**Hand-over after the visit to the dealer, bridge saw for slab shops**

The dealer sells from a catalogue to small worktop and monument shops. They need a one-piece, four-axis bridge saw for stone slabs, with a mitre head set by hand and a tipping table. One person runs it, and slabs arrive standing on edge from a crane. Expect 120 saws a year.

What it must do:
- Take slabs up to 2,900 x 1,800 mm. The table is rated for 11.9 kN of stone.
- Cut anywhere on the slab, lengthwise, across or at an angle, without the slab being moved.
- Use the blades these shops stock: 350 mm diameter, 50 mm bore.
- Cut through 60 mm with the blade upright and 45 mm at a 45 degree mitre.
- Travel at 5 m/min or more in both level directions.
- Tip the loaded table to at least 75 degrees within a minute. The slab must not fall forward.

Where it stands:
- A bay 6 m wide and 4.5 m deep, with 3 m of headroom, on a plain concrete floor. Nobody will dig a foundation.
- The shops' hoists lift 4 t.
- Supply is 380 V, three phases, 50 Hz, 22 kW. Water comes at 3 bar through a G3/4 connection.
- Stone slurry gets everywhere, all day.

About us: we are a welding and sheet-metal shop with a lathe and a modest mill. A frame of this length does not fit our mill. It has to go out for machining, and we want it to go out only once. At this volume we won't buy press tools or moulds.

---

**What the slab asks for**

I start with the table. A 2,900 x 1,800 slab needs some margin for a careless crane, so I take 3,200 x 2,000. Granite 70 thick over that whole area weighs 3.2 x 2.0 x 0.07 x 2,700 x 9.81 = 11.9 kN, which is the rated load.

Cutting loads are small beside that. A 13 kW motor at 2,900 rpm gives 43 N m, or 43 / 0.175 = 246 N at the rim. The structure is therefore sized for stiffness and for the slab.

**Depth of cut decides the head**

A belt-driven spindle could be slim and cut deeper, but it puts a belt and a second set of bearings in the slurry. A motor carrying the blade on its own arbor is simpler if its body clears the stone. Its radius is 100 and the blade's is 175, which leaves 75. With the blade dipping 2 into the table, it cuts 73. At 45 degrees the guard would touch first, so its lower front edge is bent inward to lie level, 54 above the rim. That leaves 52.

The table top is fourteen pine slats, 70 thick, which the blade may score. At the ram's lower stop an upright blade reaches 20 into the wood. The screw heads lie 24 down.

**Frame and bridge**

Two side frames and a low base are welded into one piece from S235 tube. The legs are 200 x 250 x 8 and the side beams 200 x 200 x 8. It stands on twelve levelling feet rated at 30 kN. Saw and slab weigh 47 kN, so even three feet would carry 16 kN each.

The bridge could be a closed box of 8 mm plate, 250 x 310. That would weigh 316 kg with a second moment of 125 million mm4, but it needs four seams 4.6 m long, which pull the beam crooked. I use two 250 x 100 x 8 tubes joined by nine posts. This weighs 416 kg for 132 million mm4, and sawn tube is what our shop handles best. I accept the extra mass. With about 415 kg of carriage and head at mid-span, it sags 4,070 x 4,430³ / (48 x 210,000 x 132 million) = 0.27 mm, before its own weight and the give of the windows.

Rails and racks sit on welded flat bars. Frame and bridge are each stress-relieved, then all their seats are milled and drilled in one outside set-up. Shut tubes get vent holes for the furnace. The right bridge foot is dowelled to its truck. The left has wide holes and finds its own place before it is tightened.

**Driving a bridge 4.6 m wide**

One motor with a cross shaft is the obvious choice. At 4 kN on the far rack, a 40 mm shaft carries 120 N m and twists 0.028 rad, so the far end lags 0.8 mm. I put a 1.5 kW servo at each end and synchronise them by absolute encoders.

Each has a 40:1 gearbox and a module 3 pinion of 20 teeth. 4 kN at a 30 mm radius is 120 N m, or 3 N m at a motor rated for 7.2. At 6.5 m/min the motor turns at about 1,380 rpm. The carriage uses the same unit. Size 35 profile rails carry both axes.

The saddle is 25 mm plate. Two bars up its middle make it 80 deep behind the upper ram: 90 x 80³ / 12 is about ten times the second moment of the bare 300 mm plate.

**Lift, swivel and mitre**

The ram runs on size 30 rails with a 32 x 5 ball screw. Lifting 6 kN takes 5.3 N m at the screw, more than the 2.4 N m of a 0.75 kW servo, so it gets a 10:1 gearbox. It also has a brake. Ram and head weigh about 2.8 kN by estimate.

The swivel hangs on a crossed roller bearing with a 90 bore. The blade stands 190 off the axis, so cutting asks for 246 x 0.19 = 47 N m. The drive, 105:1 in all, is rated at 220 N m. Power, water and the signal lead hang down the hollow centre and twist less than 180 degrees a metre.

For the mitre, the motor's cradle turns on two 40 mm pins in bronze bushes. A lever and a bolt clamp it, and locked stop bolts set 0 and 45 degrees. A 2,000 N gas spring stands at dead centre with the blade upright. At 45 degrees it gives 92 N m. By estimate the head weighs 120 kg with its centre about 145 below the pivot, which asks for 1,180 x 0.145 x 0.71 = 121 N m. The spring carries three quarters of that, and the operator holds the rest until the clamp is tight.

**Tipping 1.2 t of granite**

Slab and table (5.4 kN) have their weight 955 behind the hinges: 17.3 x 0.955 = 16.5 kN m. The cylinders push at a lever of 337 when the table is flat, so they need 49 kN together. A single 80 mm cylinder would need 97 bar and would leave both ends of a 3.2 m table unsupported. Two need 49 bar each, under a relief set at 90. An 8 l/min pump fills them in 42 s.

The stroke ends at 85 degrees, so the slab still leans on the slats. Its weight line has by then passed 186 in front of the hinge and pulls the rods with 11.9 x 0.186 / 0.278 = 8 kN, to which the table adds about 1. Both sides of each cylinder therefore get load-holding valves. Lowering starts with a pull of up to 21 kN from the two together, limited by a second relief at 30 bar.

The bridge has to park behind the table, which sets the side beams' length of 3,400. With the bridge and the lift at the positions where tipping is released, the corner of a 70 mm slab sweeps a radius of 1,979 about the hinge. The nearest point of the guard lies at 2,007, so 28 remains. The controller allows tipping only there, with the head on its home switch and the blade at rest.

A slab slides off past stops left down. So an inductive switch stands behind each of the three slab stops, in the gap between two slats and 5 below an upright blade's deepest reach. The table rises only while all three see their stops. The first of them sees its stop from 54 degrees on, when the stop's lower corner already stands 16 above the slats. A raised stop is 2 from its switch, and 4.2 when the slab presses it against its cover, so I take switches with a range of 6. Each must also have opened since the last lift, which finds one that is stuck closed. Their cables run some 650 free along the hinge, where tipping stretches them by 20 at most, and get 30 of slack.

**Keeping slurry out and cables alive**

Bellows cover the rails of side beams and bridge, and bent 2 mm DC01 covers close the drives. Through the bridge's windows slurry would still reach the rails from behind, and over its upper tube the rack. Two flat 3 mm sheets therefore close the bridge's back. They stand 40 above the upper tube and end 7 under the drag chain's arm. They are screwed to the posts after the shelf is on, because its pinion guard comes in from behind. The thickest cable and hose are 18 mm. Chain cable wants 7.5 diameters, or 135, so both drag chains have a radius of at least 150. The cabinet sits in the right side frame, where it adds little width.

**How 120 a year shapes the pieces**

Tubes are sawn. Plates are laser-cut, and milled where a seat or a bore has to be true. Pins, blade flanges and gears are turned from C45, and the gears are then hobbed. The one die is for the extruded corners of the control box. Rails, racks, servos, gearboxes, cylinders, saw motor and switchgear are bought.

**Order of assembly and service**

The frame is levelled first. Side rails, cabinet and table follow, then trucks, bridge, saddle, ram, shelf and head, and last the covers, bellows and pendant. The column cover draws off to the front for greasing, while its back stays on the ram with the cables. An automatic oiler feeds the carriage's guide blocks and the ball nut. The side-beam blocks and the gears are greased by hand.

**Check against the brief**

- Slab size: met, table 3,200 x 2,000.
- Load of 11.9 kN: met by calculation for the cylinders, 49 of 90 bar. The table's frame, hinges and welds have still to be worked out. A loaded lift is to be tested.
- Reach: met both ways for the 2,900 x 1,800 slab. A cut through 60 overruns the slab by 134, so the head needs 1,584 of its 1,780 to each side and, with the slab at its stops, 154 of its 165 in front of the table. Angled cuts into the corners aren't shown and have to be worked out over the swivel's turn. With the head at home, lengthwise cuts end about 5 short of the table's rear edge, because the limit switch trips 10 before the buffer.
- Stocked blade: met, 350 with a 50 arbor.
- Depth: met, 73 upright and 52 at 45 degrees.
- Travel: met, 6.5 m/min.
- One operator: not shown for the mitre, where 29 N m must be held while a lever and a bolt are tightened. If a trial fails, the spring must be stronger.
- Tipping: 85 degrees, met. 42 s by pump flow, to be timed.
- Slab must not fall forward: met by calculation for the stops with a slab at rest. The operator raises the three slab stops, the table rises only while their switches see all three, and at 85 degrees the slab still leans on the slats. If only two stops carry it, 5.9 kN at 117 above the pocket's cover bends each with 5,900 x 117 / (70 x 20² / 6) = 148 of the 225 N/mm2 at which S235 yields in this thickness. The pocket's welds and the shock from the crane are yet to be calculated. The lock is to be tested with each stop left down in turn.
- Bay: met, 5.11 m wide and 5.75 m while a cabinet door swings out, 4.0 m deep with the pendant in front, and 2.64 m high with the ram up.
- No foundation: met. 16 kN on a foot's 80 mm base is 3.2 N/mm2, and even C12/15 concrete has 12.
- Hoist: 3.6 t by estimate, to be weighed.
- Supply: the blade and five servos total 19 kW at the shaft, and the pump never runs with the blade. That leaves 3 kW for losses, to be measured. At the axes' rated forces and speeds the servos give only 1.5 of their 6 kW.
- Water: G3/4 valve fitted. Flow at 3 bar is to be tested.
- Slurry: not met. The drives, the rails of side beams and bridge and the bridge's back are covered, but the ram's rails are open. Bellows don't fit there: below the lower guide blocks they would have to fold from about 350 to 20. Strips or lips that clear the oil lines and the heads of the guide blocks' screws have to be worked out before release, and all the covers tested. The model still lacks those of the ram's rails.
- Machining outside: met, one trip with one set-up each for frame and bridge.
- Tooling: met, no moulds and no press tools of our own. The cabinet doors' louvres need a punching shop's standard tool, and the control box's corners one extrusion die. Whether the shop will buy that die is still to be asked.

Weak spots that stay open:
- With the head tilted, only the controller keeps the motor off bridge and side beams and the blade out of the table frame and off the slab stops' switches. For the blade it goes by the angle that the operator keys in, so a sensor for the real angle must be added before release.
- The swivel has no hard stop at the ends of its turn. It needs one, or a fault can wind up the cables and the hose.

design.py (build123d, millimetres) builds the pieces and their assembly, and ends with product, the parts list, where each made piece names the folder of its shop programs. Its other words: bodies: what moves as one, the first standing still; joins: how the copies of a body hold; joints: a tree, each at 0 in the pose drawn; stops: copies that meet at the end of a range; loops: pins that close a linkage; couples: gears, screws, belts and cables; cables: drawn only; order: each copy with the way it comes from, and how far; show: about six seconds of the product at work; slings: cloth or cord fast to two bodies; carries: the load of its use; yearly: how many are made in a year; spec: the ratings, loads, sizes and flows of such a product; drives: what moves each axis; tools: tool points with their payload. Part 1 of 6:

FILE: design.py
"""Monoblock four-axis bridge saw for stone slabs, with a hand-set mitre head and a tipping table."""
import math
from contextlib import contextmanager

from build123d import *


UP, DOWN, RIGHT, LEFT, REAR, FRONT = (0, 0, 1), (0, 0, -1), (1, 0, 0), (-1, 0, 0), (0, 1, 0), (0, -1, 0)
SIDES = (-1, 1)


def grid(dx, dy, x=0, y=0):
    """The corners of a rectangle about (x, y), anticlockwise."""
    return [(x + i * dx / 2, y + j * dy / 2) for i, j in ((-1, -1), (1, -1), (1, 1), (-1, 1))]


def polar(r, angle, x=0, y=0):
    return x + r * math.cos(math.radians(angle)), y + r * math.sin(math.radians(angle))


def ring(d, count, start=0, x=0, y=0):
    """A bolt circle about (x, y)."""
    return [polar(d / 2, start + k * 360 / count, x, y) for k in range(count)]


def shifted(spots, dx=0, dy=0):
    return [(x + dx, y + dy, *rest) for x, y, *rest in spots]


def row(pitch, count, middle=0):
    return [middle + (k - (count - 1) / 2) * pitch for k in range(count)]


# ---- Standards
G14, G12 = 13.157, 20.955  # ISO 228 pipe threads G1/4 and G1/2
PITCH = {4: 0.7, 5: 0.8, 6: 1, 8: 1.25, 10: 1.5, 12: 1.75, 16: 2, 20: 2.5, G14: 1.337, G12: 1.814}
TAP_DRILL = {4: 3.3, 5: 4.2, 6: 5, 8: 6.8, 10: 8.5, 12: 10.2, 16: 14, 20: 17.5, G14: 11.8, G12: 19}
CLEAR = {4: 4.5, 5: 5.5, 6: 6.6, 8: 9, 10: 11, 12: 13.5, 16: 17.5}  # ISO 273, medium
COUNTERBORE = {6: (11, 7), 8: (15, 9), 10: (18, 11)}  # diameter, depth
COUNTERSINK = 2.24  # ISO 10642: head over thread diameter
CAP_HEAD = {4: 7, 5: 8.5, 6: 10, 8: 13, 10: 16, 12: 18}  # ISO 4762
BUTTON_HEAD = {4: 7.6, 5: 9.5, 6: 10.5}  # ISO 7380
HEX_HEAD = {12: (18, 7.5), 16: (24, 10), 20: (30, 12.5)}  # ISO 4017: across flats, height
HEX_KEY = {4: 3, 5: 4, 6: 5, 8: 6, 10: 8, 12: 10}
WASHER = {6: (6.4, 25, 1.5), 12: (13, 37, 3)}  # large washers: bore, outside, thickness
SHOULDER_SCREW = (16, 30, 12, 18, 24, 11)  # ISO 7379: shoulder, thread and head, each with its length
CIRCLIP = {25: (23.9, 1.2, 3), 35: (33, 1.5, 3.9), 40: (37.5, 1.75, 4.4)}  # DIN 471: groove, thickness, width
KEY = {20: (6, 6, 25, 3.5, 2.8), 25: (8, 7, 28, 4, 3.3), 50: (14, 9, 22, 5.5, 3.8)}  # DIN 6885: b, h, l, t1, t2
RAIL = {35: dict(w=34, h=29, waist=25, top=55, gap=7.5, block=(112, 70), steel=80, holes=50, deep=12),
        30: dict(w=28, h=26, waist=20.5, top=45, gap=6, block=(97, 60), steel=70, holes=40, deep=10)}  # ISO 12090
RAIL_PITCH, RAIL_SINK = 80, 12
HAT_W, HAT_H, HAT_BACK = 35, 7.5, 27  # EN 60715 top-hat rail
SHEET, BEND_R = 2, 4  # covers, and their inside radius
CORNER_R = SHEET + BEND_R
LEAD_IN, RUNNING, SLIP, PRESS = 0.8, 0.06, 0.02, 0.09  # chamfer; play or interference on the diameter
WELD_PLAY = 0.6  # beside a face that welding places
SEAT, SEAT_R, Y_SEAT_W, Z_SEAT_W = 1, 10, 74, 62  # milled seats: depth, corner radius, and widths under the guide blocks

# ---- Side frames; y = 0 is the front of the legs and of the table
SIDE_X = 2275
LEG = (200, 250, 8)  # hollow sections: width, height, wall
SIDE_BEAM, SILL, BASE_BEAM = (200, 200, 8), (200, 100, 6), (100, 200, 8)
LEG_Y = (125, 2105)
BEAM_Y, BEAM_TOP = (-400, 3000), 1140
BEAM_UNDER = BEAM_TOP - SIDE_BEAM[1]
VENT_Y, VENT_Z = (-240, 250), 1105  # in each beam's left wall; they vent it in the furnace, and are plugged after painting
VENT_D = 10  # legs and braces vent into their side beam; the other shut tubes of frame and bridge vent and drain low down
INNER_X, OUTER_X = SIDE_X - LEG[0] / 2, SIDE_X + LEG[0] / 2
BAY_Y = (LEG_Y[0] + LEG[1] / 2, LEG_Y[1] - LEG[1] / 2)
BAY, MID_Y = BAY_Y[1] - BAY_Y[0], sum(LEG_Y) / 2
FOOT_T, FOOT_X, FOOT_L, LEVEL_X, HOLD_DOWN_Y = 20, (-106, 155), 262, 130, 60  # holes for M16 floor anchors
LEVELLER, FLOOR_GAP = (80, 12, 65), 15  # a levelling foot's base, its height and the top of its thread
FOOT_TOP = FLOOR_GAP + FOOT_T
FLARE, FLARE_T, FLARE_Y = [(0, 0), (50, 0), (50, 15), (0, 100)], 10, 100
KNEE_RUN, KNEE_DROP, KNEE_T, KNEE_W, KNEE_CHEEK_X = 370, 190, 6, 196, 81
KNEE_ANGLE = math.degrees(math.atan2(KNEE_DROP, KNEE_RUN))
KNEE_TRIM = (12, 4)  # the sloping plate stops short of beam and leg
BRACE, BRACE_ANGLE, BRACE_Z = (100, 200, 6), 55, 150
BRACE_L = (BEAM_UNDER - BRACE_Z) / math.sin(math.radians(BRACE_ANGLE))
BRACE_TOP_Y = polar(BRACE_L, BRACE_ANGLE, LEG_Y[1] + LEG[1] / 2)[0]
PANEL_T, PANEL_LAP = 3, 30
CAP_X, CAP_W, CAP_TOP, END_T, END_H = 2305, 286, 1270, 12, 338
CAP_PROFILE = [(16, -342), (150, -150), (150, 0), (-6, 0)]  # outward from the beam's end, down from the cap's top
CAP_SCREWS = (-60, -280)

# ---- Base
BASE_TOP, BASE_Y = 375, (180, 2050)
BASE_UNDER, BASE_FACE = BASE_TOP - BASE_BEAM[1], BASE_Y[0] - BASE_BEAM[0] / 2
CROSS, CROSS_X = (100, 150, 5), (-1400, -400, 400, 1400)  # cross members
CROSS_TOP = BASE_TOP - 2 * BASE_BEAM[2]
CROSS_Y, CROSS_L = BASE_Y[0] + BASE_BEAM[0] / 2, BASE_Y[1] - BASE_Y[0] - BASE_BEAM[0]
GUSSET, GUSSET_T, GUSSET_Y, LIFT_EYE, LIFT_EYE_D = 220, 15, 918, (70, 65), 40
MID_FOOT_X, MID_FOOT_T, MID_FOOT_Y = 745, 15, 146
SOLE_W, SOLE_Y, SOLE_LEVELLERS = 270, (135, 420), [(-90, 0), (90, 0)]
MID_FOOT = [(-135, 0), (135, 0), (135, BASE_UNDER - FOOT_TOP), (-65, BASE_UNDER - FOOT_TOP), (-135, 10)]
BOSS, BOSS_T, REST_Y = 60, 20, 1950  # tapped pads for rest bolts and slab stops
SWITCH_ARM, SWITCH_ARM_T, SWITCH_REACH = (130, 50), 10, 80

# ---- Table
TABLE_W, TABLE_D, TABLE_UNDER, TABLE_TUBE = 3200, 2000, 400, (100, 100, 6)
TUBE = TABLE_TUBE[0]
TABLE_MID, SLAT_Z = TABLE_UNDER + TUBE / 2, TABLE_UNDER + TUBE
EDGE_X = (TABLE_W - TUBE) / 2
BEARER_Y = (680, 1320)
SLAT_W, SLAT_T, SLAT_X = 200, 70, row(230, 14)
SLAT_SINK_D, SLAT_SINK = 28, 31.5  # the screws lie below the blade's reach
HINGE_X, HINGE_Y, HINGE_Z, TIP = 1055, 45, 335, 85
HINGE_D, BUSH_D, HINGE_BUSH_L, HINGE_R = 40, 46, 30, 38
TABLE_LUG, TABLE_LUG_T = [(43, 65), (-33, 65)], 25
FORK_LUG, FORK_T, FORK_GRIP = [(50, -100), (50, 20)], 20, 71
HINGE_PLATE, HINGE_PLATE_T, HINGE_PAD_T, HINGE_PLATE_Z, HINGE_BOLTS = (170, 145), 15, 20, 287, grid(124, 95)
# A slab stop turns in a welded pocket, whose cover takes the slab's pull; raised, it leans past centre on the pocket's wall
SLAB_STOP_X, SLAB_STOP_Z, SLAB_STOP_T = (-1155, 0, 1155), 458, 20
SLAB_STOP_W, SLAB_STOP_L, SLAB_STOP_TURN = 70, 185, 100
POCKET, POCKET_T, POCKET_GAP, POCKET_ROOM = 130, 15, 25, 80
THRUST_WASHER = (17, 50, 3)
DISC_SPRING, DISC_SPRINGS = (16.3, 31.5, 0.8), 5  # bore, outside, thickness; stacked in series they press with 500 N
DISC_FITTED = (SHOULDER_SCREW[1] - THRUST_WASHER[2] - SLAB_STOP_T) / DISC_SPRINGS
# Behind each slab stop a switch stands between two slats, below an upright blade's reach, and sees the stop when it is raised
SLAB_SWITCH_X, SLAB_SWITCH_H, SLAB_SWITCH_GAP = (-1150, 0, 1150), 34, 2
SLAB_POST, SLAB_POST_Y = (26, 8, 45), 30
ANCHOR, LIFT_POINT = (370, 85), (1197, 350)  # y, z
CYL_BORE, CYL_ROD, CYL_TUBE, CYL_CLOSED, CYL_PIN = 80, 45, 95, 860, 35
CYL_STROKE = 560  # its end stops the table short of upright, so that the slab still leans on it
CYL_EYE, CYL_EYE_W, CYL_NECK, CYL_BASE, CYL_GLAND = 70, 40, 39, 36, 70
CYL_HOUSING_W, CYL_BALL_RING = 30, 44  # each eye rocks on a spherical bearing, whose inner ring alone fills the fork
CYL_FRONT = CYL_CLOSED - CYL_NECK - 12
CYL_PISTON = CYL_FRONT - CYL_GLAND - CYL_STROKE - CYL_NECK - CYL_BASE  # with its stop tube
CYL_PORTS, CYL_PORT_OUT = (95, 135), 80  # both lie near the anchor pin, where the hoses move least
CYL_ANGLE = math.degrees(math.atan2(LIFT_POINT[1] - ANCHOR[1], LIFT_POINT[0] - ANCHOR[0]))
CYL_OUT = math.dist(ANCHOR, LIFT_POINT) - CYL_CLOSED
LIFT_LUG, LUG_T = [(90, 50), (-30, 50)], 15
ANCHOR_CHEEK = [(-55, 22), (-140, 90), (-209, 90), (-209, FOOT_TOP - ANCHOR[1]), (35, FOOT_TOP - ANCHOR[1])]
ANCHOR_CLAMPS = [(-170, 30), (-80, -20)]  # clamp holes hold a plate on the mill
PACK_SHELF, PACK_SHELF_T, PACK_SHELF_R = [(0, 220), (0, 0), (230, 0)], 6, 8
PACK_Y, PACK_Z, PACK_X, PACK_BOLTS = (1100, 1750), 130, 120, grid(170, 300)
PACK_PORTS, PACK_PORT_Y, PACK_PORT_Z = row(30, 4), -320, 24
PACK_FOOT, PACK_BLOCK, PACK_MOTOR, PACK_TANK, PACK_AXIS = (194, 330), (130, 80, 200), (150, 310), (146, 300), 112
FILLER_D, FILLER_ELBOW, FILLER_RISE = 36, (125, -240, 162), 45  # the neck ends outside the cabinet, under the doors' swing

# ---- Racks and gearmotors
MODULE, PINION_TEETH, PINION_W, BACKLASH = 3, 20, 34, 0.1
TOOTH, PINION_R = math.pi * MODULE, MODULE * PINION_TEETH / 2
RACK, RACK_HOLE_Y, RACK_SINK, RACK_PITCH = 30, -16, 9, 125  # y from the pitch line
RACK_MID = MODULE - RACK / 2
LARGE = dict(body=115, pilot=80, circle=100, screw=10, deep=18, collar=35, neck=26, shaft=25, seat=33, keeper=(36, 10), gear=150, frame=130,
             motor=180)
SMALL = dict(body=80, pilot=55, circle=70, screw=6, deep=14, collar=25, neck=21, shaft=20, seat=28, keeper=(28, 5), gear=100, frame=80,
             motor=165)
PLUG_OUT, PLUG_APART = 20, 32  # a servo's two plugs: off its side, and between them
PINION_GUARD, PINION_GUARD_H = [(48, -22), (48, 48), (-48, 48), (-48, -22)], 47  # about the pinion, open to the rack
CARRIER_Z, ENCODER_H = 22, 25
BUFFER_D, BUFFER_H, BUFFER_STUD = 30, 20, 13
STOP_W, STOP_H, STOP_T, STOP_AT = 50, 52, 15, 35
DOG = (40, 20, 20)  # a switch trips half its length before the buffer
SENSOR_D, SENSOR_HOLE, SENSOR_L, SENSOR_PITCH, SENSOR_GAP = 12, 12.5, 85, 1, 4
SENSOR_PLUG, FLAG_H = 12, 10  # a flag is the head of an M10 screw

# ---- Y: trucks and hoods
Y_RANGE = (-750, 1620)
TRUCK_Y, HOOD_L, HOOD_TOP, HOOD_UNDER = 910, 520, 1740, 1265
# Frame and bridge are stress-relieved; then all the seats of each are milled and drilled in one set-up on a gantry mill
PAD_W, PAD_H, PAD_SEAT, PAD_GAP = 50, 22, 18, 2  # each rail pad and rack bar is in two lengths
Y_RAIL_X, Y_RAIL_HOLES, Y_BLOCK_Y = 2215, 36, 180
Y_RAIL_MID = TRUCK_Y + sum(Y_RANGE) / 2
Y_PINION_X, Y_PINION_Y = 2322, TRUCK_Y - Y_BLOCK_Y
Y_RACK_TEETH, Y_RACK_MID, Y_RACK_HOLES, Y_BAR_H = 264, Y_PINION_Y + 46 * TOOTH, 20, 35
Y_STOP_X, Y_SENSOR_X, Y_SENSORS = 2325, 2335, (-30, 150)
PLATE = 25  # trucks, saddle, shelf and ram base
TRUCK_X, TRUCK_END_T = (2165, 2458), 12
TRUCK_L = HOOD_L - 2 * TRUCK_END_T
TRUCK_Z = BEAM_TOP + PAD_SEAT + RAIL[35]["top"] - SEAT
TRUCK_TOP = TRUCK_Z + PLATE
TRUCK_END_SCREWS, TRUCK_SIDE_SCREWS = (2265, 2410), (-110, 110)
TRUCK_END_NOTCHES = [(2165, 1145), (2185, 1145), (2185, 1192), (2260, 1192), (2260, 1209), (2300, 1209), (2300, 1163), (2360, 1163),
                     (2360, 1145), (2380, 1145), (2380, 1212), (2458, 1212)]  # its lower edge clears rail, rack and dogs
SKIRT = [(-260, 1120), (260, 1120), (260, 1234), (-90, 1234), (-90, 1310), (-260, 1310)]
HOOD_INNER_T, HOOD_NOTCH = 4, (-90, 1640)
HOOD_PROFILE = [(s * HOOD_L / 2, z - TRUCK_Z) for s, z in ((1, HOOD_UNDER), (1, HOOD_TOP), (-1, HOOD_TOP), (-1, HOOD_UNDER))]
Y_BLOCK_SCREWS = [p for s in SIDES for p in grid(RAIL[35]["holes"], RAIL[35]["holes"], Y_RAIL_X, s * Y_BLOCK_Y)]
Y_ARM_SCREWS, TRUCK_CLAMPS = [(2400, 80), (2440, 80)], [(2430, -215), (2280, 60)]

# ---- Bridge
BRIDGE_Y, BRIDGE_L, CHORD, POST_H, POST_X = 870, 4620, (250, 100, 8), 110, row(505, 9)  # a windowed beam
POST_VENT_Z = 20  # clear of the post's weld
CHORD_Y = BRIDGE_Y + CHORD[0] / 2
BRIDGE_FOOT_X, BRIDGE_FOOT_L, BRIDGE_FOOT_T = (2070, 2310), 322, 20
BRIDGE_SEAT_X, BRIDGE_SEAT, BRIDGE_FOOT_CLAMPS = (2155, 2312), 5, grid(45, 290, 2112)  # milled where it lies on the truck
BRIDGE_BOLTS, BRIDGE_DOWELS, DOWEL = grid(90, 290, 2240), [(2240, -145), (2240, 145)], (10, 40)
BRIDGE_HOLE, BRIDGE_WASHER = 16, (13, 24, 2.5)  # the right foot is dowelled; the left finds its place in wide holes
KEY_HOLES = [(x, s * (TRUCK_Y + y - CHORD_Y)) for x, y in Y_BLOCK_SCREWS if y > 0 for s in SIDES]  # over the rear block's screws
RISER, RISER_X = (60, 60, 8), (2110, 2280)
BRIDGE_Z = TRUCK_TOP + BRIDGE_FOOT_T + RISER[1]
BRIDGE_TOP = BRIDGE_Z + 2 * CHORD[1] + POST_H
X_RAIL_Z, X_RAIL_HOLES = (BRIDGE_Z + CHORD[1] / 2, BRIDGE_TOP - CHORD[1] / 2), 50
WINDOW_Z = sum(X_RAIL_Z) / 2
POST_SCREWS = [(-25, 80), (25, 80)]  # in each post's rear wall, for the two sheets that close the bridge's back
BRIDGE_BACK_X, BRIDGE_BACK_Z = (1, 2160), (68, 2 * CHORD[1] + POST_H + 40)  # heights from the bridge's underside
BRIDGE_BACK_SCREWS = [(x + u, CHORD[1] + z) for x in POST_X for u, z in POST_SCREWS]
DRIP, DRIP_Y = (120, 4, 4140), 780
TRAY = (180, 50, 4)  # channel under a drag chain
TRAY_ARM, TRAY_ARM_X, TRAY_ARM_Y = (50, 8, 330), row(900, 5), 1030

# ---- X: carriage
HEAD_X, X_REACH = 262, 1790
X_RANGE = (-X_REACH - HEAD_X, X_REACH - HEAD_X)
X_PINION_Y, X_RACK_TEETH, X_RACK_MID, X_RACK_HOLES, X_BAR_H = 957, 396, HEAD_X - 28 * TOOTH, 30, 20
SADDLE_BACK = BRIDGE_Y - PAD_SEAT - RAIL[35]["top"] + SEAT
SADDLE_FACE = SADDLE_BACK - PLATE
SADDLE_W, TOWER_W, SADDLE_Z, X_BLOCK_X = 410, 300, (BRIDGE_Z + 5, 1940), 148
RIB_W, FRONT_RIB_T, REAR_RIB_T, X_SEAT_END = 90, 35, 20, 90  # two bars welded up the saddle's middle make it 80 deep
FRONT_RIB_Z = (1465, SADDLE_Z[1])  # the raised yoke swivels below it
SHELF_Z = BRIDGE_TOP + X_BAR_H + TRUCK_Z - BEAM_TOP - Y_BAR_H
SHELF_TOP, SHELF_BACK, SHELF_SCREW_X = SHELF_Z + PLATE, 1085, 185
WING_T, WING_SCREW_Z, WING_SCREW_Y = 8, (1440, 1505, 1650), (860, 1030)
WING = [(770, 1322), (818, 1322), (818, 1425), (860, 1425), (860, 1520), (818, 1520), (818, 1681), (1110, 1681), (1110, 1740), (770, 1740)]
CARRIAGE_HALF = SADDLE_W / 2 + WING_T
X_SENSOR_X, X_SENSOR_Y = 152, 1015
X_ARM_SCREWS, SHELF_CLAMPS, SADDLE_CLAMPS = [(-185, 1067), (-145, 1067)], [(185, 1067), (0, 850)], grid(270, 400, 0, 1670)
MOTOR_COVER, MOTOR_COVER_H = [(110, -70), (110, 88), (-110, 88), (-110, -70)], 420  # about the X pinion
COVER_FOOT, COVER_FOOT_X, COVER_FOOT_SCREWS = (24, 130, 4), 122, (-55, 55)
GUARD_FOOT_AT = PINION_GUARD[1][1] + COVER_FOOT[0] / 2
SHELF_NOTCH = (150, 24)  # it passes the rear rib, and the oil lines to the lower and the upper X blocks
OIL_DROPS = [(s * x, 808) for x in (56, 66) for s in SIDES]
SENSOR_BOX, SENSOR_BOX_AT, OILER, OILER_AT, BOX_SCREWS, BOX_FOOT = (40, 110, 52), (-180, 895), (64, 100, 180), (171, 900), (-65, 65), 4
BOX_SOCKETS = [(x, y) for x in row(18, 2) for y in row(26, 4)]
X_BLOCK_SCREWS = [p for s in SIDES for z in X_RAIL_Z for p in grid(RAIL[35]["holes"], RAIL[35]["holes"], s * X_BLOCK_X, z)]
SHELF_SCREWS = [(s * SHELF_SCREW_X, SHELF_Z + PLATE / 2) for s in SIDES]
WING_SCREWS = [(SADDLE_BACK - PLATE / 2, z) for z in WING_SCREW_Z] + [(y, SHELF_Z + PLATE / 2) for y in WING_SCREW_Y]
SHELF_FITTINGS = [(s * COVER_FOOT_X, X_PINION_Y + y) for s in SIDES
                  for y in COVER_FOOT_SCREWS] + [(x, y + v) for x, y in (SENSOR_BOX_AT, OILER_AT) for v in BOX_SCREWS]

# ---- Z: ram and column
Z_RANGE = (-155, 175)
HEAD_Y, RAM_Z, RAM_TOP, RAM_T, RAM_W = 575, 1333, 2130, 20, 316
Z_RAIL_X, Z_RAIL_HOLES, Z_RAIL_MID, Z_BLOCK_Z, Z_SEAT = 85, 9, 1760, (1645, 1900), 3
Z_RAIL_SCREWS = [(s * Z_RAIL_X, z) for s in SIDES for z in row(RAIL_PITCH, Z_RAIL_HOLES, Z_RAIL_MID)]
Z_BLOCK_SCREWS = [p for s in SIDES for z in Z_BLOCK_Z for p in grid(RAIL[30]["holes"], RAIL[30]["holes"], s * Z_RAIL_X, z)]
RAM_BACK = SADDLE_FACE + Z_SEAT - RAIL[30]["top"] + SEAT
RAM_FACE, RAM_FRONT, RAM_CHEEK_T = RAM_BACK - RAM_T, 457, 10
RAM_CHEEK = [(RAM_FRONT, RAM_Z), (RAM_BACK, RAM_Z), (RAM_BACK, RAM_TOP), (620, RAM_TOP), (RAM_FRONT, 1450)]
COLUMN_W, COLUMN_Y, COLUMN_TOP, COLUMN_SCREWS = 340, (450, 740), 2440, [(660, 1420), (660, 1750), (660, 2080)]
COLUMN_PROFILE = [(s * COLUMN_W / 2, y - HEAD_Y) for s, y in ((-1, COLUMN_Y[1]), (-1, COLUMN_Y[0]), (1, COLUMN_Y[0]), (1, COLUMN_Y[1]))]
RAM_ENTRY = (-80, 2280)  # x, z of the cable frame in the column's back
COLUMN_BACK_LEG, COLUMN_BACK_SCREWS, RAM_CLAMPS = (118, 65), grid(280, 36, 0, RAM_TOP - 32), grid(270, 510, 0, 1765)
SUPPORT, SUPPORT_CENTRE, SUPPORT_Z, SUPPORT_BOLTS, SUPPORT_GRIP = (106, 80, 42), 48, 1950, grid(85, 22), 56  # fixed support BK25
SUPPORT_RINGS, SUPPORT_SCREWS = (34, 52), [(x, SUPPORT_Z + SUPPORT[2] / 2 + z) for x, z in SUPPORT_BOLTS]
SUPPORT_SEAT = (116, 205)  # one milled seat, down from the ram's top, for the support and the drive mount
SCREW_Y = RAM_FACE + SEAT - SUPPORT_CENTRE
SCREW_D, SCREW_LEAD, SCREW_L, JOURNAL, JOURNAL_L, DRIVE_END_L = 32, 5, 420, 25, 57, 30
NUT_D, NUT_L, NUT_FLANGE, NUT_FLANGE_T, NUT_FLATS = 50, 52, 80, 12, 62  # DIN 69051 flanged nut
NUT_BOLTS = [polar(32.5, a) for a in (45, 90, 135, 225, 270, 315)]
NUT_BRACKET, NUT_BRACKET_Z, NUT_NOSE, NUT_BRACKET_BOLTS, Z_BUFFER_Y = (80, 50), 1710, 48, grid(50, 24), 57
NUT_BRACKET_MID, NUT_REACH = NUT_BRACKET_Z + NUT_BRACKET[1] / 2, SADDLE_FACE - FRONT_RIB_T + SEAT - SCREW_Y
NUT_BORE = NUT_D + 0.6  # the nut centres itself on the screw, next to the support, before it is tightened
NUT_OIL_PORT = (*polar(NUT_FLANGE / 2, 50, 0, SCREW_Y), NUT_BRACKET_Z + NUT_BRACKET[1] + NUT_FLANGE_T / 2)
NUT_OIL_HOLE = NUT_OIL_PORT[::2]  # x, z of the nut's oil line through the saddle and its ribs
RAM_SLOT = (88, NUT_BRACKET_Z - BUFFER_H - Z_RANGE[1], NUT_BRACKET_Z + NUT_BRACKET[1] + BUFFER_H - Z_RANGE[0])  # its ends are the stops
LOCK_NUT, COUPLING, COUPLING_SCREWS, SET_SCREW_L = (40, 12), (55, 62), (14, 48), 16
COUPLING_Z = SUPPORT_Z + JOURNAL_L + 1
Z_DRIVE_Z = COUPLING_Z + COUPLING[1] + 1 + SMALL["neck"]
MOUNT_T, MOUNT_NOSE = 20, 50
Z_MOUNT_X, Z_MOUNT_SCREWS, C_MOUNT_X, C_MOUNT_SCREWS = (-55, 55), (-42, 42), (-70, 50), (-56, 35)
Z_SENSOR_X, Z_SENSOR_Z, Z_EARLY = 135, 1800, 5  # a flag's edge trips its switch so far before the buffer
Z_FLAGS = [(s * Z_SENSOR_X, Z_SENSOR_Z - end + s * (CAP_HEAD[10] / 2 - Z_EARLY)) for s, end in zip(SIDES, Z_RANGE[::-1])]

# ---- C: swivel
SLEW_BORE, SLEW_D, SLEW_H, SLEW_RACE, SLEW_ROLLER, SLEW_SINK, SLEW_RECESS = 90, 210, 25, 147.5, 7, 8.6, 2
SLEW_INNER, SLEW_OUTER = ring(112, 12), ring(187, 12, 15)
SLEW_TOP, SLEW_SEAT = RAM_Z + SLEW_RECESS, SLEW_D + 0.3
C_MODULE, C_TEETH, C_PINION_W, GEAR_H, GEAR_W, GEAR_WELL = 2.5, 60, 29, 70, 25, (128, 10)
C_CENTRES = C_MODULE * (C_TEETH + PINION_TEETH) / 2  # the mount slides in its screw holes to take up the backlash
C_DRIVE_Z = SLEW_TOP + GEAR_H + 2 + SMALL["neck"]
MOUNT_SCREWS = [(C_CENTRES + x, C_DRIVE_Z - MOUNT_T / 2) for x in C_MOUNT_SCREWS] + [(x, Z_DRIVE_Z - MOUNT_T / 2) for x in Z_MOUNT_SCREWS]
HOLLOW, HUB_D, SPIGOT, GEAR_HOLE, NECK_D, NECK_H, NECK_STEP = 70, 134, 6, 160, 180, 30, 4
HOME_SWITCH, RAM_BASE_CLAMPS = (-120, -50), grid(250, 190)

# ---- Yoke and A: cradle; outlines are y, z about the mitre pivot
YOKE_W, YOKE_D, YOKE_T = 290, 250, 20
YOKE_TOP = SLEW_TOP - SLEW_H - NECK_H
YOKE_CLAMPS = grid(180, 190)
PIVOT_Y, PIVOT_Z, MITRE = 615, 1060, 45
# The cheek's two lower edges meet the stop bolts, which are set to a square and a mitre gauge and locked
STOP_EDGE, STOP_EDGE_L, MITRE_STOP_X, MITRE_STOP_Y, MITRE_TRIM = 48, 125, (YOKE_W - YOKE_T) / 2, 85, 2
CHEEK_HEEL = (STOP_EDGE * math.tan(math.radians(MITRE / 2)), -STOP_EDGE)
CHEEK_Y, CHEEK_TOP = (-165, 85), YOKE_TOP - YOKE_T - PIVOT_Z
YOKE_CHEEK = [(-120, -STOP_EDGE, 30), (*CHEEK_HEEL, 30), (*polar(STOP_EDGE_L, MITRE, *CHEEK_HEEL), 6), (CHEEK_Y[1], 65, 12),
              (CHEEK_Y[1], CHEEK_TOP), (CHEEK_Y[0], CHEEK_TOP), (CHEEK_Y[0], 40, 30)]
CHEEK_PORT, CHEEK_PORT_D, CHEEK_CLAMPS = (-70, 140), 42, [(55, 160), (55, 70), (-135, 70)]
YOKE_FRONT_H, YOKE_FRONT_SCREWS = 145, (90, 175)
PIVOT_FLANGE, PIVOT_FLANGE_T, PIVOT_SCREWS = 80, 10, ring(62, 4, 45)
CLAMP_R, CLAMP_ANGLE, CLAMP_SLOT, EAR_PLAY = 92, 150, 14.5, 1  # shims fill the play between the two weldments
CLAMP = polar(CLAMP_R, CLAMP_ANGLE)
EAR = [(-115, -60), (60, -60), (45, 40, 20), (-60, 75, 20), (-115, 75, 20)]
CRADLE_Y, CRADLE_T, CRADLE_W = (-145, 115), 15, YOKE_W - 2 * YOKE_T - 2 * EAR_PLAY
CRADLE_BOLTS, CRADLE_REACH = grid(140, 200, 0, -15), (-148, 119)  # the plate reaches under the left cheek, with the stop bolts
POINTER, POINTER_TAB = (-60, -60), 50  # the tab under the right cheek holds the mitre switch; its corner reads the scale
POINTER_ANGLE = math.degrees(math.atan2(POINTER[1], POINTER[0]))
SCALE_R, SCALE_FIELD, SCALE_SCREWS = (42, 84), grid(76, 90, -28, -45), [polar(54, a) for a in (190, 220)]
TICK_W, TICK_DEEP = 0.3, 0.3
TICKS = [(POINTER_ANGLE + k, 14 if k % 15 == 0 else 10 if k % 5 == 0 else 6) for k in range(MITRE + 1)]  # angle, length
HEAD_BOX, HEAD_BOX_SOCKETS = (60, 56, 38), [(x, 24) for x in row(24, 2)]  # it covers the right cheek's port
PIVOT_SHIM = (40.5, 68)
# A gas spring stands at dead centre with the blade upright and takes the head's weight as it leans
SPRING_TOP, SPRING_ARM, SPRING_BOSS = (-140, 180), 55, 40
SPRING_D, SPRING_ROD, SPRING_EYE_W, SPRING_CLOSED, SPRING_STROKE, SPRING_FORCE = 28, 14, 26, 168, 50, 2000
SPRING_ANGLE = math.degrees(math.atan2(SPRING_TOP[1], SPRING_TOP[0]))
SPRING_FOOT = polar(SPRING_ARM, SPRING_ANGLE)
LEVER, KNOB = (34, 48, 108, 40), (32, 21, 12)  # hub, height, reach, stud; diameter, height, stud

# ---- Saw motor, blade and guard; z runs forward from the motor's face
MOTOR_FACE, ARBOR_Z = 440, 880
MOTOR_D, MOTOR_CORE, MOTOR_L, COWL_L, MOTOR_PAD, FINS, SHIELD = 200, 172, 390, 100, 105, 36, 22
MOTOR_SPIGOT, MOTOR_FACE_BOLTS, MOTOR_ROTOR = (130, 3.5), ring(165, 4, 45), 100  # IEC 60072 flange FT165
TERMINAL_BOX, TERMINAL_BOX_AT, GLAND_D, GLAND_END = (100, 160, 90), -345, 30, (-6, 140, -282)
MOTOR_PAD_BOLTS = [(x, MOTOR_PAD, MOTOR_FACE - PIVOT_Y - y) for x, y in CRADLE_BOLTS]
ARBOR, ARBOR_COLLAR, ARBOR_COLLAR_L, ARBOR_L, ARBOR_THREAD, ARBOR_END = 50, 60, 30, 72, 36, 93
FLANGE_D, FLANGE_HUB, FLANGE_RIM, FLANGE_RELIEF, INNER_FLANGE_T, OUTER_FLANGE_T = 150, 80, 10, 120, 24, 17
SPANNER_HOLE = (6, 8)  # a pin spanner holds the keyed flange while the blade is changed
BLADE_D, BLADE_T, SEGMENT_T, SEGMENT_H, SEGMENTS = 350, 2.4, 3.2, 12, 24
BLADE_AT = ARBOR_COLLAR_L + INNER_FLANGE_T
BLADE_Y = MOTOR_FACE - BLADE_AT - BLADE_T / 2
ARBOR_NUT = (55, 18)
GUARD = [(243, -50), (243, 105), (95, 243), (-95, 243), (-243, 105), (-243, -50)]
GUARD_DEPTH, GUARD_BACK_T, GUARD_BULGE, GUARD_SCREW_Y, GUARD_KNOB_AT = 96, 12, 95, 50, 0.4
CHIN_W, CHIN_Y, CHIN_DROP = 132, -54, 36  # the front's bulge is bent inward, so that it lies level 54 over the rim in a mitre cut
GUARD_KNOB = tuple(a + (b - a) * GUARD_KNOB_AT for a, b in zip(GUARD[4], GUARD[3]))
GUARD_KNOB_WAY = tuple(Vector(GUARD[4][1] - GUARD[3][1], GUARD[3][0] - GUARD[4][0]).normalized())
GUARD_FIXINGS = [((*GUARD_KNOB, GUARD_BACK_T / 2), GUARD_KNOB_WAY),
                 *[((s * GUARD[0][0], GUARD_SCREW_Y, GUARD_BACK_T / 2), (s, 0, 0)) for s in SIDES]]
FLAP, FLAP_CORNER, FLAP_STRIP, FLAP_Y, FLAP_Z, FLAP_SCREWS = (80, 75, 3), 40, (80, 20, 5), -35, 55, (-25, 25)
MANIFOLD_X, MANIFOLD_Y, MANIFOLD, MANIFOLD_SCREWS = (-260, -145), -25, (40, 40), [(-156, -35), (-156, -15)]
NOZZLE_X, NOZZLE_REACH, NOZZLE_HOLE, GALLERY = (-220, -180), (80, 34), 22, (13, 88)
PORT_DEEP, OUTLET_DEEP, TAP_L, TAP_TAIL = 14, 9, 68, 50
NOZZLE_ELBOW, NOZZLE_BALL, NOZZLE_LINK, NOZZLE_TIP = (-170, -62), 17, 14, 18
JET_AIM = polar((BLADE_D - SEGMENT_H) / 2, 210)  # each jet meets its side of the segments just before they enter the cut
LASER_AT, LASER_ARM_H, LASER_ARM_T, LASER_ARM_R = (172, 208), 44, 6, 8
LASER_ARM = [(LASER_AT[0], -BLADE_AT - 18), (LASER_AT[0], LASER_ARM_T), (55, LASER_ARM_T)]  # x, and rearward from the motor's face
LASER_ARM_SCREWS = [(x, LASER_AT[1]) for x in (70, 105)]
LASER_HOLDER, LASER_D, LASER_ENDS, LASER_TILT, LASER_OUT, LASER_SCREWS = (56, 30, 56), 22, (40, 75), 30, 38, (-11, 11)
LASER_WAY = (math.sin(math.radians(LASER_TILT)), 0, -math.cos(math.radians(LASER_TILT)))
LASER_TAIL = tuple(Vector(LASER_OUT, 0, 0) - Vector(LASER_WAY) * LASER_ENDS[0])
LASER_PLUG = (LASER_OUT, LASER_HOLDER[1] / 2 + SENSOR_PLUG, 0)

# ---- Bellows
FRAME_T, TAB_H, TAB_W, TAB_HOLE, CLOTH = 2, 22, 30, 13, 1
Y_BELLOWS_W, Y_BELLOWS_Z, Y_FOLD, Y_FOLDS, Y_TABS = 220, (1142, 1240), 22, 76, (-70, 70)
X_BELLOWS_Y, X_BELLOWS_Z, X_FOLD, X_FOLDS, X_TABS = (785, 1110), (BRIDGE_Z + 2, 1715), 30, 72, (80, 280)

# ---- Drag chains and their lanes
CHAIN_W, CHAIN_H, CHAIN_SIDE, CHAIN_BAR, LINK, CHAIN_EAR = 130, 45, 8, 5, 60, 73
CHAIN_END_W = 2 * CHAIN_EAR + 16
Y_CHAIN_X, Y_CHAIN_R, Y_CHAIN_LOOP, Y_CHAIN_ENDS, Y_TRAY_Y = 2550, 150, 600, (1500, 1140), (150, 1560)  # ends: fixed, moving
X_CHAIN_Y, X_CHAIN_LOOP, X_CHAIN_ENDS, X_TRAY_X = 1265, HEAD_X - 1340, (HEAD_X - 440, HEAD_X - 200), (-2150, 1900)
Y_CHAIN_SEATS, X_CHAIN_SEATS = (-1, -1), (-1, 1)  # each end's seat lies under (-1) or over (1) its run
ARM_T = 10
Y_ARM = [(2380, 60), (2460, 60), (2550, 150), (2640, 150), (2640, 250), (2470, 250), (2380, 160)]
CHAIN_RISER = (80, 45, 6)  # a channel stands on the arm, back up, and carries the upper run beside the hood
TRAY_BRACKET, TRAY_BRACKET_Y = (40, 8), row(600, 3, sum(Y_TRAY_Y) / 2)  # flats on edge hold the tray off the side beam
X_ARM = [(-200, 1050), (-130, 1050), (-130, 1130), (-200, 1200), (-200, 1352), (-260, 1352), (-260, 1170), (-200, 1115)]
Y_TRAY_Z = TRUCK_Z + CHAIN_RISER[1] - 2 * Y_CHAIN_R  # the trays' floors
X_TRAY_Z = BRIDGE_Z + TRAY[2]
X_CHAIN_R = (SHELF_Z - ARM_T - CHAIN_H - X_TRAY_Z) / 2
SERVO_LANE = {"Z": 10, "C": -3, "X": -15, "left": -26, "right": -37}
LANES = {"saw": (18, 46, 0), "water": (18, 26, 0), "signals": (8, -47, -8), "front limit": (4, -44, 8), "rear limit": (4, -51, 8),
         "squaring": (4, -53, 0),
         **{f"{axis} power": (12 if axis in "ZC" else 9, u, -8) for axis, u in SERVO_LANE.items()},
         **{f"{axis} encoder": (6, u, 8) for axis, u in SERVO_LANE.items()}}  # diameter, across, up
U_TURN_Y, LOOP_Y, LOOP_Z = 1790, (850, 1020), 2450  # where the cables turn behind the cabinet, and their free loop behind the column
JOG_Y = (1700, 1520)  # between these they swing out to the side beam's chain, above the cabinet's doors
# What goes to the head hangs free down the swivel's axis, so that it twists less than 180 degrees a metre
DROPS, DROP_TOP, DROP_R = {"saw": (GLAND_END[0], -19), "water": (8, 3), "head": (18, -16)}, 2405, 56  # x, y from the axis
ENTRY, ENTRY_WINDOW, ENTRY_SCREWS = (156, 56, 14), (120, 36), grid(138, 36)
LOWER_LANES = {"mains": "saw", "pump": "X power", "valves": "Z encoder", "earth": "C encoder", "table": "left encoder",
               "water": "right encoder", "stop 1": "front limit", "stop 2": "rear limit",
               "stop 3": "squaring"}  # the holes that the lower entry has, each by what goes through it
COLUMN_LANES = ("saw", "water", "Z power", "Z encoder", "C power", "C encoder", "front limit", "rear limit")

# ---- Cabinet
CABINET_X, CABINET_Y, CABINET_H = (2200, 2560), (260, 1660), 555
CABINET_D, CABINET_L = CABINET_X[1] - CABINET_X[0], CABINET_Y[1] - CABINET_Y[0]
CABINET_MID = (sum(CABINET_Y) / 2, BASE_TOP + CABINET_H / 2)
CABINET_PROFILE = [(CABINET_D, CABINET_H), (0, CABINET_H), (0, 0), (CABINET_D, 0)]
CABINET_BOLTS = grid(70, 1120, 2300, CABINET_MID[0])
FACE_T, OPENING = 3, (1320, 495)
UPSTAND = 15  # it keeps the roof's water off the doors
DOOR, DOOR_GAP, DOOR_FLANGE, DOOR_HINGE, DOOR_HINGE_Z, DOOR_OPEN = (678, 540), 2, 13, (16, 80, 8), (-180, 180), 180
DOOR_AXIS = (DOOR_GAP + DOOR[0] + DOOR_HINGE[0] / 2 + 2, DOOR_HINGE[0] / 2 + 2)  # from the cabinet's middle, and off its face
SEAL, SEAL_SQUEEZE = (12, 15), 1.8  # a soft, hollow rubber section; its hollow is left out
DOOR_OFF = SEAL[1] - SEAL_SQUEEZE
DOOR_LAP, LAP_SEAL_X = [(12, 0), (12, DOOR_OFF + SHEET), (-20, DOOR_OFF + SHEET)], -11  # on the rear door; it seals on the front one
LAP_L = DOOR[1] - 2 * CORNER_R
LOUVRE, LOUVRE_Y = (100, 16, 7), 100
LOUVRES = [(x, y) for x in row(130, 2) for y in row(32, 5, LOUVRE_Y)]
EXIT_FILTER, EXIT_FILTER_SCREWS = (290, 190, 16), grid(270, 170)
LOCKS_AT, LOCK_D, LOCK_L, TONGUE, TONGUE_T = (280, 222), 22, 18, 42, 3  # quarter-turn locks, M22 housing, by the meeting edge
TONGUE_W, TONGUE_RAMP = 24, (7, 2.5)  # a ramp on each edge rides up onto the face and draws the door in
LOCK_GRIP = SHEET + DOOR_OFF + FACE_T
LOCK_HOLE = 22.5
BOARD, BOARD_T, BOARD_BAR, BOARD_SCREWS = (1310, 480), 4, (30, 15, 460), grid(1270, 420)
BOARD_X = CABINET_X[0] + SHEET + BOARD_BAR[1] + BOARD_T
ENTRY_X, UPPER_ENTRY_Z, LOWER_ENTRY_Z, ISOLATOR_Z = 2465, 780, 460, 620
FANS = [(2290, z) for z in (560, 760)]  # they blow in; 700 W leave through the louvres at 13 K over the room
FAN, FAN_HOLE, FAN_SCREWS, ISOLATOR_SCREWS = (150, 24), 120, grid(130, 130), grid(48, 48)
ISOLATOR_BODY = (50, 70)
END_WALL_SCREWS = [p for fan in FANS for p in shifted(FAN_SCREWS, *fan)] + shifted(ISOLATOR_SCREWS, ENTRY_X, ISOLATOR_Z)
PLUG_ROW = UPPER_ENTRY_Z - CABINET_MID[1]
INVERTER, INVERTER_AT = (180, 300, 190), (-10, 20)  # width, height, depth; place on the mounting plate
AMPLIFIER, AMPLIFIER_AT = (70, 170, 170), dict(zip(SERVO_LANE, row(90, 5, 330)))
IO_UNIT, IO_AT = (50, 130, 150), 595
HAT_L, HAT_X, HAT_Z, HAT_SCREWS = 480, -370, (130, -60), row(220, 3)
HAT_RAIL_SCREWS = [(HAT_X + x, z) for z in HAT_Z for x in HAT_SCREWS]
UNIT_TAB, UNIT_TAB_T, FIN_PITCH = 10, 3, 12
STUD_L, STUD_FLANGE, EARTH_LUG_T = 12, (7.5, 1), 1  # M6 earth studs
BOARD_EARTH, CABINET_EARTH, FRAME_EARTH, DOOR_EARTH = (-150, -200), (2400, 900), (2320, 1720), (280, -180)
WALL_UNITS = [(INVERTER, INVERTER_AT), (IO_UNIT, (IO_AT, PLUG_ROW)), *[(AMPLIFIER, (x, PLUG_ROW)) for x in AMPLIFIER_AT.values()]]
UNIT_SCREWS = [(x, z + s * (size[1] / 2 + UNIT_TAB)) for size, (x, z) in WALL_UNITS for s in SIDES]
BREAKERS = {"Control breaker": -560, "Saw breaker": -500, "Servo breaker": -440, "Pump breaker": -380}
FEEDS = dict(zip(BREAKERS, (8, 14, 10, 8)))  # the diameter of the leads in each breaker's circuit
MODULES = {**{name: ((54, 85, 72), 0, (x,)) for name, x in BREAKERS.items()}, "Contactor": ((55, 90, 105), 0, (-310, -245, -180)),
           "Power supply": ((63, 125, 115), 1, (-550,)), "Safety relay": ((45, 100, 115), 1, (-480,)),
           "Controller": ((150, 90, 85), 1, (-370,)), "Terminal row": ((110, 60, 48), 1, (-215,))}  # size, rail, places
WATER_VALVE_Y, WATER_VALVE_SCREWS, WATER_VALVE_H = 1880, (-45, 45), 130
WATER_INLET, WATER_COIL = (60, 30), (70, 68)  # reach, height

# ---- Pendant
BRACKET, BRACKET_T, BRACKET_Z, BRACKET_BOLTS = (150, 180), 12, 650, grid(116, 100, 0, -20)
ARM_Y, ARM_Z, ARM_REACH, ARM_TUBE, ARM_PIN, ARM_SWING, ARM_TURN = -70, 680, 610, (60, 60, 4), 25, -2, 90
KNUCKLE, KNUCKLE_NOSE, ARM_CLAMP_R, ARM_SHIM = 70, 65, 45, (25.5, 50)  # shims fill the welded fork, and a lever clamps it
ARM_GRIP = KNUCKLE + 2 * (EAR_PLAY + BRACKET_T)
UPPER_LUG = [(-35, -35, 20), (35, -35, 20), (35, 58), (-35, 58)]
LOWER_LUG = [(-35, -65, 20), (65, -65, 60), (65, 58), (-35, 58)]
GROMMET = (32, 26.5, 19, 2)  # rim, barb, bore, their thickness
LEAD_HOLE, LEAD_Z, LEAD_IN_ARM = 25, 530, 110  # the pendant's cable goes through the leg and the arm
PENDANT_LEADS = ((8, -4), (6, 5))  # to the panel and to the stop button: diameter, place across
PENDANT, PENDANT_Z, PENDANT_YAW, PROFILE = (480, 390), 1160, -18, (50, 120, 4)
POST_FLANGE, POST_FLANGE_T, POST_BOLTS = (120, 100), 12, grid(96, 70)
POST_ASIDE = 50  # the post stands left of the case's middle
POST_L = PENDANT_Z - POST_FLANGE_T - ARM_Z
PENDANT_IN = (PENDANT[0] - 2 * PROFILE[0], PENDANT[1] - 2 * PROFILE[0])
PROFILE_R, CORNER_ROUND, TENON, TENON_W, TENON_SCREW = 4.5, 25, 25, 41, 13
TENON_STEPS = (4.2, 4.8)  # back, front: a tenon is screwed against the tube's back wall and has its play in front
CORNER_HALF = [(-PROFILE[0] / 2 + x, y) for x,
               y in ((0, PROFILE[0] / 2), (0, TENON_W / 2), (-TENON, TENON_W / 2), (-TENON, -TENON_W / 2), (0, -TENON_W / 2))]
CORNER_SECTION = [(PROFILE[0] / 2, PROFILE[0] / 2, CORNER_ROUND), *CORNER_HALF, (-PROFILE[0] / 2, -PROFILE[0] / 2),
                  *[p[::-1] for p in CORNER_HALF[::-1]]]
CORNER_HOLLOWS = [grid(13, 13, *(-PROFILE[0] / 2 - TENON_SCREW, v)[::k]) for v in row(22, 2) for k in SIDES]
CORNER_STEPS = [((-PROFILE[0] / 2 - TENON - 1, -PROFILE[0] / 2), (-PROFILE[0] / 2, PROFILE[0] / 2))[::k] for k in SIDES]
FASCIA, FASCIA_SCREWS, PENDANT_BACK = (410, 326), grid(300, 308), (454, 364)
BACK_SCREWS = grid(PENDANT_IN[0] - 2 * TENON_SCREW, PENDANT[1] - PROFILE[0]) + grid(PENDANT[0] - PROFILE[0],
                                                                                    PENDANT_IN[1] - 2 * TENON_SCREW)
HANDLE_SPAN, HANDLE_OUT, HANDLE_D = 220, 40, 18
SCREEN_AT, BEZEL, GLASS, SCREEN_CUTOUT, SCREEN_DEEP, SCREEN_SCREWS = (-42, 28), (300, 195, 8), (270, 145), (262, 172), 40, grid(282, 150)
BUTTON_HOLE, STOP_BUTTON, BUTTON_DEEP = 22.3, (165, 105), 47  # IEC 60947-5-1, 22 mm
BUTTONS = [*[(STOP_BUTTON[0], y) for y in row(-71, 3, -37)], *[(x, -108) for x in row(-55, 6, -32)]]


# ======== Features; each works on the part that is being built

def at(x=0, y=0, z=0, up=UP, turn=0):
    """A place whose z points along up; laid on its side, its y points to the sky."""
    along = RIGHT if abs(up[2]) == 1 else Vector(UP).cross(Vector(up))
    return Location(Plane((x, y, z), x_dir=along, z_dir=up)) * Rot(0, 0, turn)


def level(spots, z):
    return [(x, y, z) for x, y in spots]


def about(size, middle=0):
    return middle - size / 2, middle + size / 2


def block(xs, ys, zs, mode=Mode.ADD):
    with Locations(tuple(sum(v) / 2 for v in (xs, ys, zs))):
        Box(*(abs(v[1] - v[0]) for v in (xs, ys, zs)), mode=mode)


def rods(d, spots, length, way=UP, mode=Mode.ADD):
    with Locations(*[at(*spot, up=way) for spot in spots]):
        Cylinder(d / 2, length, align=(Align.CENTER, Align.CENTER, Align.MIN), mode=mode)


def disc(d, z0, z1, mode=Mode.ADD):
    rods(d, [(0, 0, z0)], z1 - z0, mode=mode)


def drilled(d, spots, depth, way):
    rods(d, spots, depth, way, Mode.SUBTRACT)


def through(d, spots=((0, 0),)):
    with Locations(*spots):
        Hole(d / 2)


def tapped(size, spots, depth, way):
    """Blind threads, with the tap drill three pitches deeper."""
    drilled(size, spots, depth, way)
    drilled(TAP_DRILL[size], spots, depth + 3 * PITCH[size], way)


def counterbored(size, spots, z, way):
    through(CLEAR[size], spots)
    drilled(COUNTERBORE[size][0], level(spots, z), COUNTERBORE[size][1], way)


def countersunk(size, spots, z):
    with Locations(*level(spots, z)):
        CounterSinkHole(CLEAR[size] / 2, COUNTERSINK * size / 2, counter_sink_angle=90)


def bored(d, top, spot=(0, 0)):
    """An H7 bore with a lead-in on the top face."""
    with Locations((*spot, top)):
        CounterSinkHole(d / 2, d / 2 + LEAD_IN, counter_sink_angle=90)


def shape(corners, plane=Plane.XY):
    """A polygon; a corner's third number is its radius."""
    with BuildSketch(plane) as sketch:
        Polygon(*[c[:2] for c in corners], align=None)
        for x, y, r in (c for c in corners if len(c) == 3):
            fillet(sketch.vertices().sort_by_distance((x, y, 0))[0], r)
    return sketch.sketch


def plate(corners, t, z=0, mode=Mode.ADD):
    extrude(shape(corners, Plane.XY.offset(z)), t, dir=UP, mode=mode)

def rounded(w, h, r, x=0, y=0):
    return [(*corner, r) for corner in grid(w, h, x, y)]


def lug(corners, r, t):
    """A plate through the corners (anticlockwise) that wraps round an eye of radius r at the origin."""
    first, last = (math.degrees(math.atan2(y, x) + s * math.acos(r / math.hypot(x, y))) for s,
                   (x, y) in zip(SIDES, (corners[0], corners[-1])))
    with BuildSketch() as sketch:
        with BuildLine():
            Polyline(polar(r, first), *corners, polar(r, last))
            CenterArc((0, 0), r, last, (first - last) % 360)
        make_face()
    extrude(sketch.sketch, t, dir=UP)


def arc_slot(r, start, sweep, width, screw, t):
    """A slot whose ends stop a screw at start and at start + sweep."""
    short = math.degrees((width - screw) / 2 / r)
    with BuildSketch() as sketch:
        with BuildLine(mode=Mode.PRIVATE):
            path = CenterArc((0, 0), r, start + short, sweep - 2 * short)
        SlotArc(path, width)
    extrude(sketch.sketch, t, dir=UP, mode=Mode.SUBTRACT)


def tube(section, length, start=0, end=0, r=None):
    """A hollow section along z; start and end are its mitres."""
    w, h, wall = section
    r = r or 2 * wall
    with BuildSketch(Plane.XY.offset(-w)) as sketch:
        RectangleRounded(w, h, r)
        RectangleRounded(w - 2 * wall, h - 2 * wall, r - wall, mode=Mode.SUBTRACT)
    extrude(sketch.sketch, length + 2 * w)
    for z, mitre, keep in ((0, start, Keep.TOP), (length, end, Keep.BOTTOM)):
        split(bisect_by=Plane((0, 0, z), z_dir=(-math.tan(math.radians(mitre)), 0, 1)), keep=keep)


def inside(profile, t):
    """The line that runs t to the left of an open profile."""
    normals = [Vector(a[1] - b[1], b[0] - a[0]).normalized() for a, b in zip(profile, profile[1:])]
    pairs = zip([normals[0], *normals], [*normals, normals[-1]])
    return [tuple(Vector(p) + (m + n) * (t / (1 + m.dot(n))))[:2] for p, (m, n) in zip(profile, pairs)]


def with_bends(profile, r):
    return [profile[0], *[(*p, r) for p in profile[1:-1]], profile[-1]]


def folded(profile, zs, t=SHEET, r=BEND_R, plane=Plane.XY):
    """Sheet bent to an anticlockwise outside profile."""
    section = shape(with_bends(profile, r + t) + with_bends(inside(profile, t), r)[::-1], plane.offset(zs[0]))
    extrude(section, zs[1] - zs[0], dir=plane.z_dir)


def turned(outside, bore=()):
    """A round piece from its outside and its bore, each (radius, z) upward."""
    axis = [(0, outside[-1][1]), (0, outside[0][1])]
    revolve(shape([*outside, *(bore[::-1] or axis)], Plane.XZ), Axis.Z)


def barrel(d, z0, z1, lead=LEAD_IN):
    """A chamfered diameter; a negative lead makes it a bore."""
    return [(d / 2 - lead, z0), (d / 2, z0 + abs(lead)), (d / 2, z1 - abs(lead)), (d / 2 - lead, z1)]


def hexagon(flats, z0, z1, mode=Mode.ADD):
    plate(ring(flats / math.cos(math.pi / 6), 6), z1 - z0, z0, mode)


def hub_keyway(shaft, length):
    block((0, shaft / 2 + KEY[shaft][4]), about(KEY[shaft][0]), (0, length), Mode.SUBTRACT)


def key_place(shaft, z):
    return at(shaft / 2 - KEY[shaft][3], 0, z, RIGHT, 90)


def shaft_keyway(shaft, z):
    with BuildSketch(Plane(key_place(shaft, z))) as sketch:
        SlotOverall(KEY[shaft][2], KEY[shaft][0])
    extrude(sketch.sketch, KEY[shaft][1], mode=Mode.SUBTRACT)


def tooth_gaps(module, teeth, z0, z1):
    """Involute gaps of 20 degrees, with a tooth on +x."""
    pitch, pressure = module * teeth / 2, math.radians(20)
    base, root, tip = pitch * math.cos(pressure), pitch - 1.25 * module, pitch + 1.1 * module
    involute = lambda r: math.tan(math.acos(base / r)) - math.acos(base / r)
    half = lambda r: math.degrees((math.pi * module / 2 + BACKLASH) / (2 * pitch) + involute(max(r, base)) - involute(pitch))
    low = max(base, root)
    radii = [low + (tip - low) * (k / 6) ** 1.5 for k in range(7)]
    with BuildSketch() as gap:
        with BuildLine():
            for s in SIDES:
                Spline(*[polar(r, s * half(r)) for r in radii])
                if root < base:
                    Line(polar(root, s * half(root)), polar(base, s * half(base)))
            for r in (root, tip):
                ThreePointArc(polar(r, -half(r)), (r, 0), polar(r, half(r)))
        make_face()
    with BuildSketch(Plane.XY.offset(z0)) as gaps:
        with PolarLocations(0, teeth, 180 / teeth):
            add(gap.sketch)
    extrude(gaps.sketch, z1 - z0, dir=UP, mode=Mode.SUBTRACT)


# ======== Profiles of the turned pieces: outside, bore

def pin_profile(d, grip):
    """A headed pin; z = 0 is under its head."""
    r, head, tip = (d - RUNNING) / 2, d / 2 + 4, grip + 7
    return [(head - LEAD_IN, -5), (head, LEAD_IN - 5), (head, 0), (r, 0), (r, tip - LEAD_IN), (r - LEAD_IN, tip)], []


def pin_groove(d, grip):
    """The circlip's groove: diameter, from, to."""
    return CIRCLIP[d][0], grip + WELD_PLAY, grip + WELD_PLAY + CIRCLIP[d][1] + 0.1


def bush_profile(length):
    """The bore is turned large by what it closes when the bush is pressed in."""
    return barrel(BUSH_D + PRESS, 0, length, 0.5), barrel(HINGE_D + PRESS, 0, length, -0.5)


def pinion_profile(module, width, bore):
    return barrel(module * (PINION_TEETH + 2), 0, width), barrel(bore, 0, width, -0.5)


def flange_profile(t):
    """A blade flange, relieved so that only its rim bears; z = 0 lies on the blade."""
    outside = [(FLANGE_D / 2 - LEAD_IN, 0), (FLANGE_D / 2, LEAD_IN), (FLANGE_D / 2, FLANGE_RIM), (FLANGE_HUB / 2, t)]
    return outside, [(FLANGE_RELIEF / 2, 0), (FLANGE_RELIEF / 2, SEAT), *barrel(ARBOR, SEAT, t, -LEAD_IN)]


def neck_profile():
    r, top = (SLEW_BORE - SLIP) / 2, NECK_H + SPIGOT
    outside = [(r - LEAD_IN, -SPIGOT), (r, LEAD_IN - SPIGOT), (r, 0), *barrel(NECK_D, 0, NECK_H - NECK_STEP),
               (HUB_D / 2, NECK_H - NECK_STEP),
               (HUB_D / 2, NECK_H), (r, NECK_H), (r, top - LEAD_IN), (r - LEAD_IN, top)]
    return outside, barrel(HOLLOW, -SPIGOT, top, -2)


def gear_profile(stock=0):
    r, well, floor = (SLEW_BORE - SLIP) / 2 + stock, GEAR_WELL[0] / 2, GEAR_H - GEAR_WELL[1]
    outside = [(r - LEAD_IN, -SPIGOT), (r, LEAD_IN - SPIGOT), (r, 0), (HUB_D / 2, 0), (HUB_D / 2, GEAR_H - GEAR_W),
               *barrel(C_MODULE * (C_TEETH + 2), GEAR_H - GEAR_W, GEAR_H)]
    return outside, [*barrel(HOLLOW, -SPIGOT, floor, -2), (well, floor), (well, GEAR_H)]


def pivot_profile():
    r, flange, tip = (HINGE_D - RUNNING) / 2, PIVOT_FLANGE / 2, 2 * YOKE_T
    return [(flange - LEAD_IN, -PIVOT_FLANGE_T), (flange, LEAD_IN - PIVOT_FLANGE_T), (flange, 0), (r, 0), (r, tip - LEAD_IN),
            (r - LEAD_IN, tip)], []


# ======== Side frames and base

def make_foot_plate():
    with BuildPart() as part:
        plate(rounded(FOOT_X[1] - FOOT_X[0], FOOT_L, 10, sum(FOOT_X) / 2), FOOT_T)
        through(20, [(LEVEL_X, 0)])
        through(CLEAR[16], [(LEVEL_X, s * HOLD_DOWN_Y) for s in SIDES])
    return part.part


def make_foot_flare():
    with BuildPart() as part:
        plate(FLARE, FLARE_T, -FLARE_T / 2)
    return part.part


def make_leg():
    with BuildPart() as part:
        tube(LEG, BEAM_UNDER - FOOT_TOP)
    return part.part


def make_pendant_leg():
    with BuildPart() as part:
        add(make_leg())
        drilled(8, [(x, -LEG[1] / 2, BRACKET_Z + z - FOOT_TOP) for x, z in BRACKET_BOLTS], LEG[2], REAR)
        drilled(LEAD_HOLE, [(0, -LEG[1] / 2, LEAD_Z - FOOT_TOP)], LEG[1], REAR)
    return part.part


def make_side_beam():
    with BuildPart() as part:
        tube(SIDE_BEAM, BEAM_Y[1] - BEAM_Y[0])
        drilled(LEAD_HOLE, [(SIDE_BEAM[0] / 2, VENT_Z - BEAM_TOP + SIDE_BEAM[1] / 2, y - BEAM_Y[0]) for y in VENT_Y], SIDE_BEAM[2], LEFT)
        drilled(VENT_D, [(0, -SIDE_BEAM[1] / 2, y - BEAM_Y[0]) for y in (*LEG_Y, BRACE_TOP_Y)], SIDE_BEAM[2], REAR)
    return part.part


def make_sill():
    with BuildPart() as part:
        tube(SILL, BAY)
        drilled(VENT_D, [(0, -SILL[1] / 2, BAY / 2)], SILL[2], REAR)
    return part.part
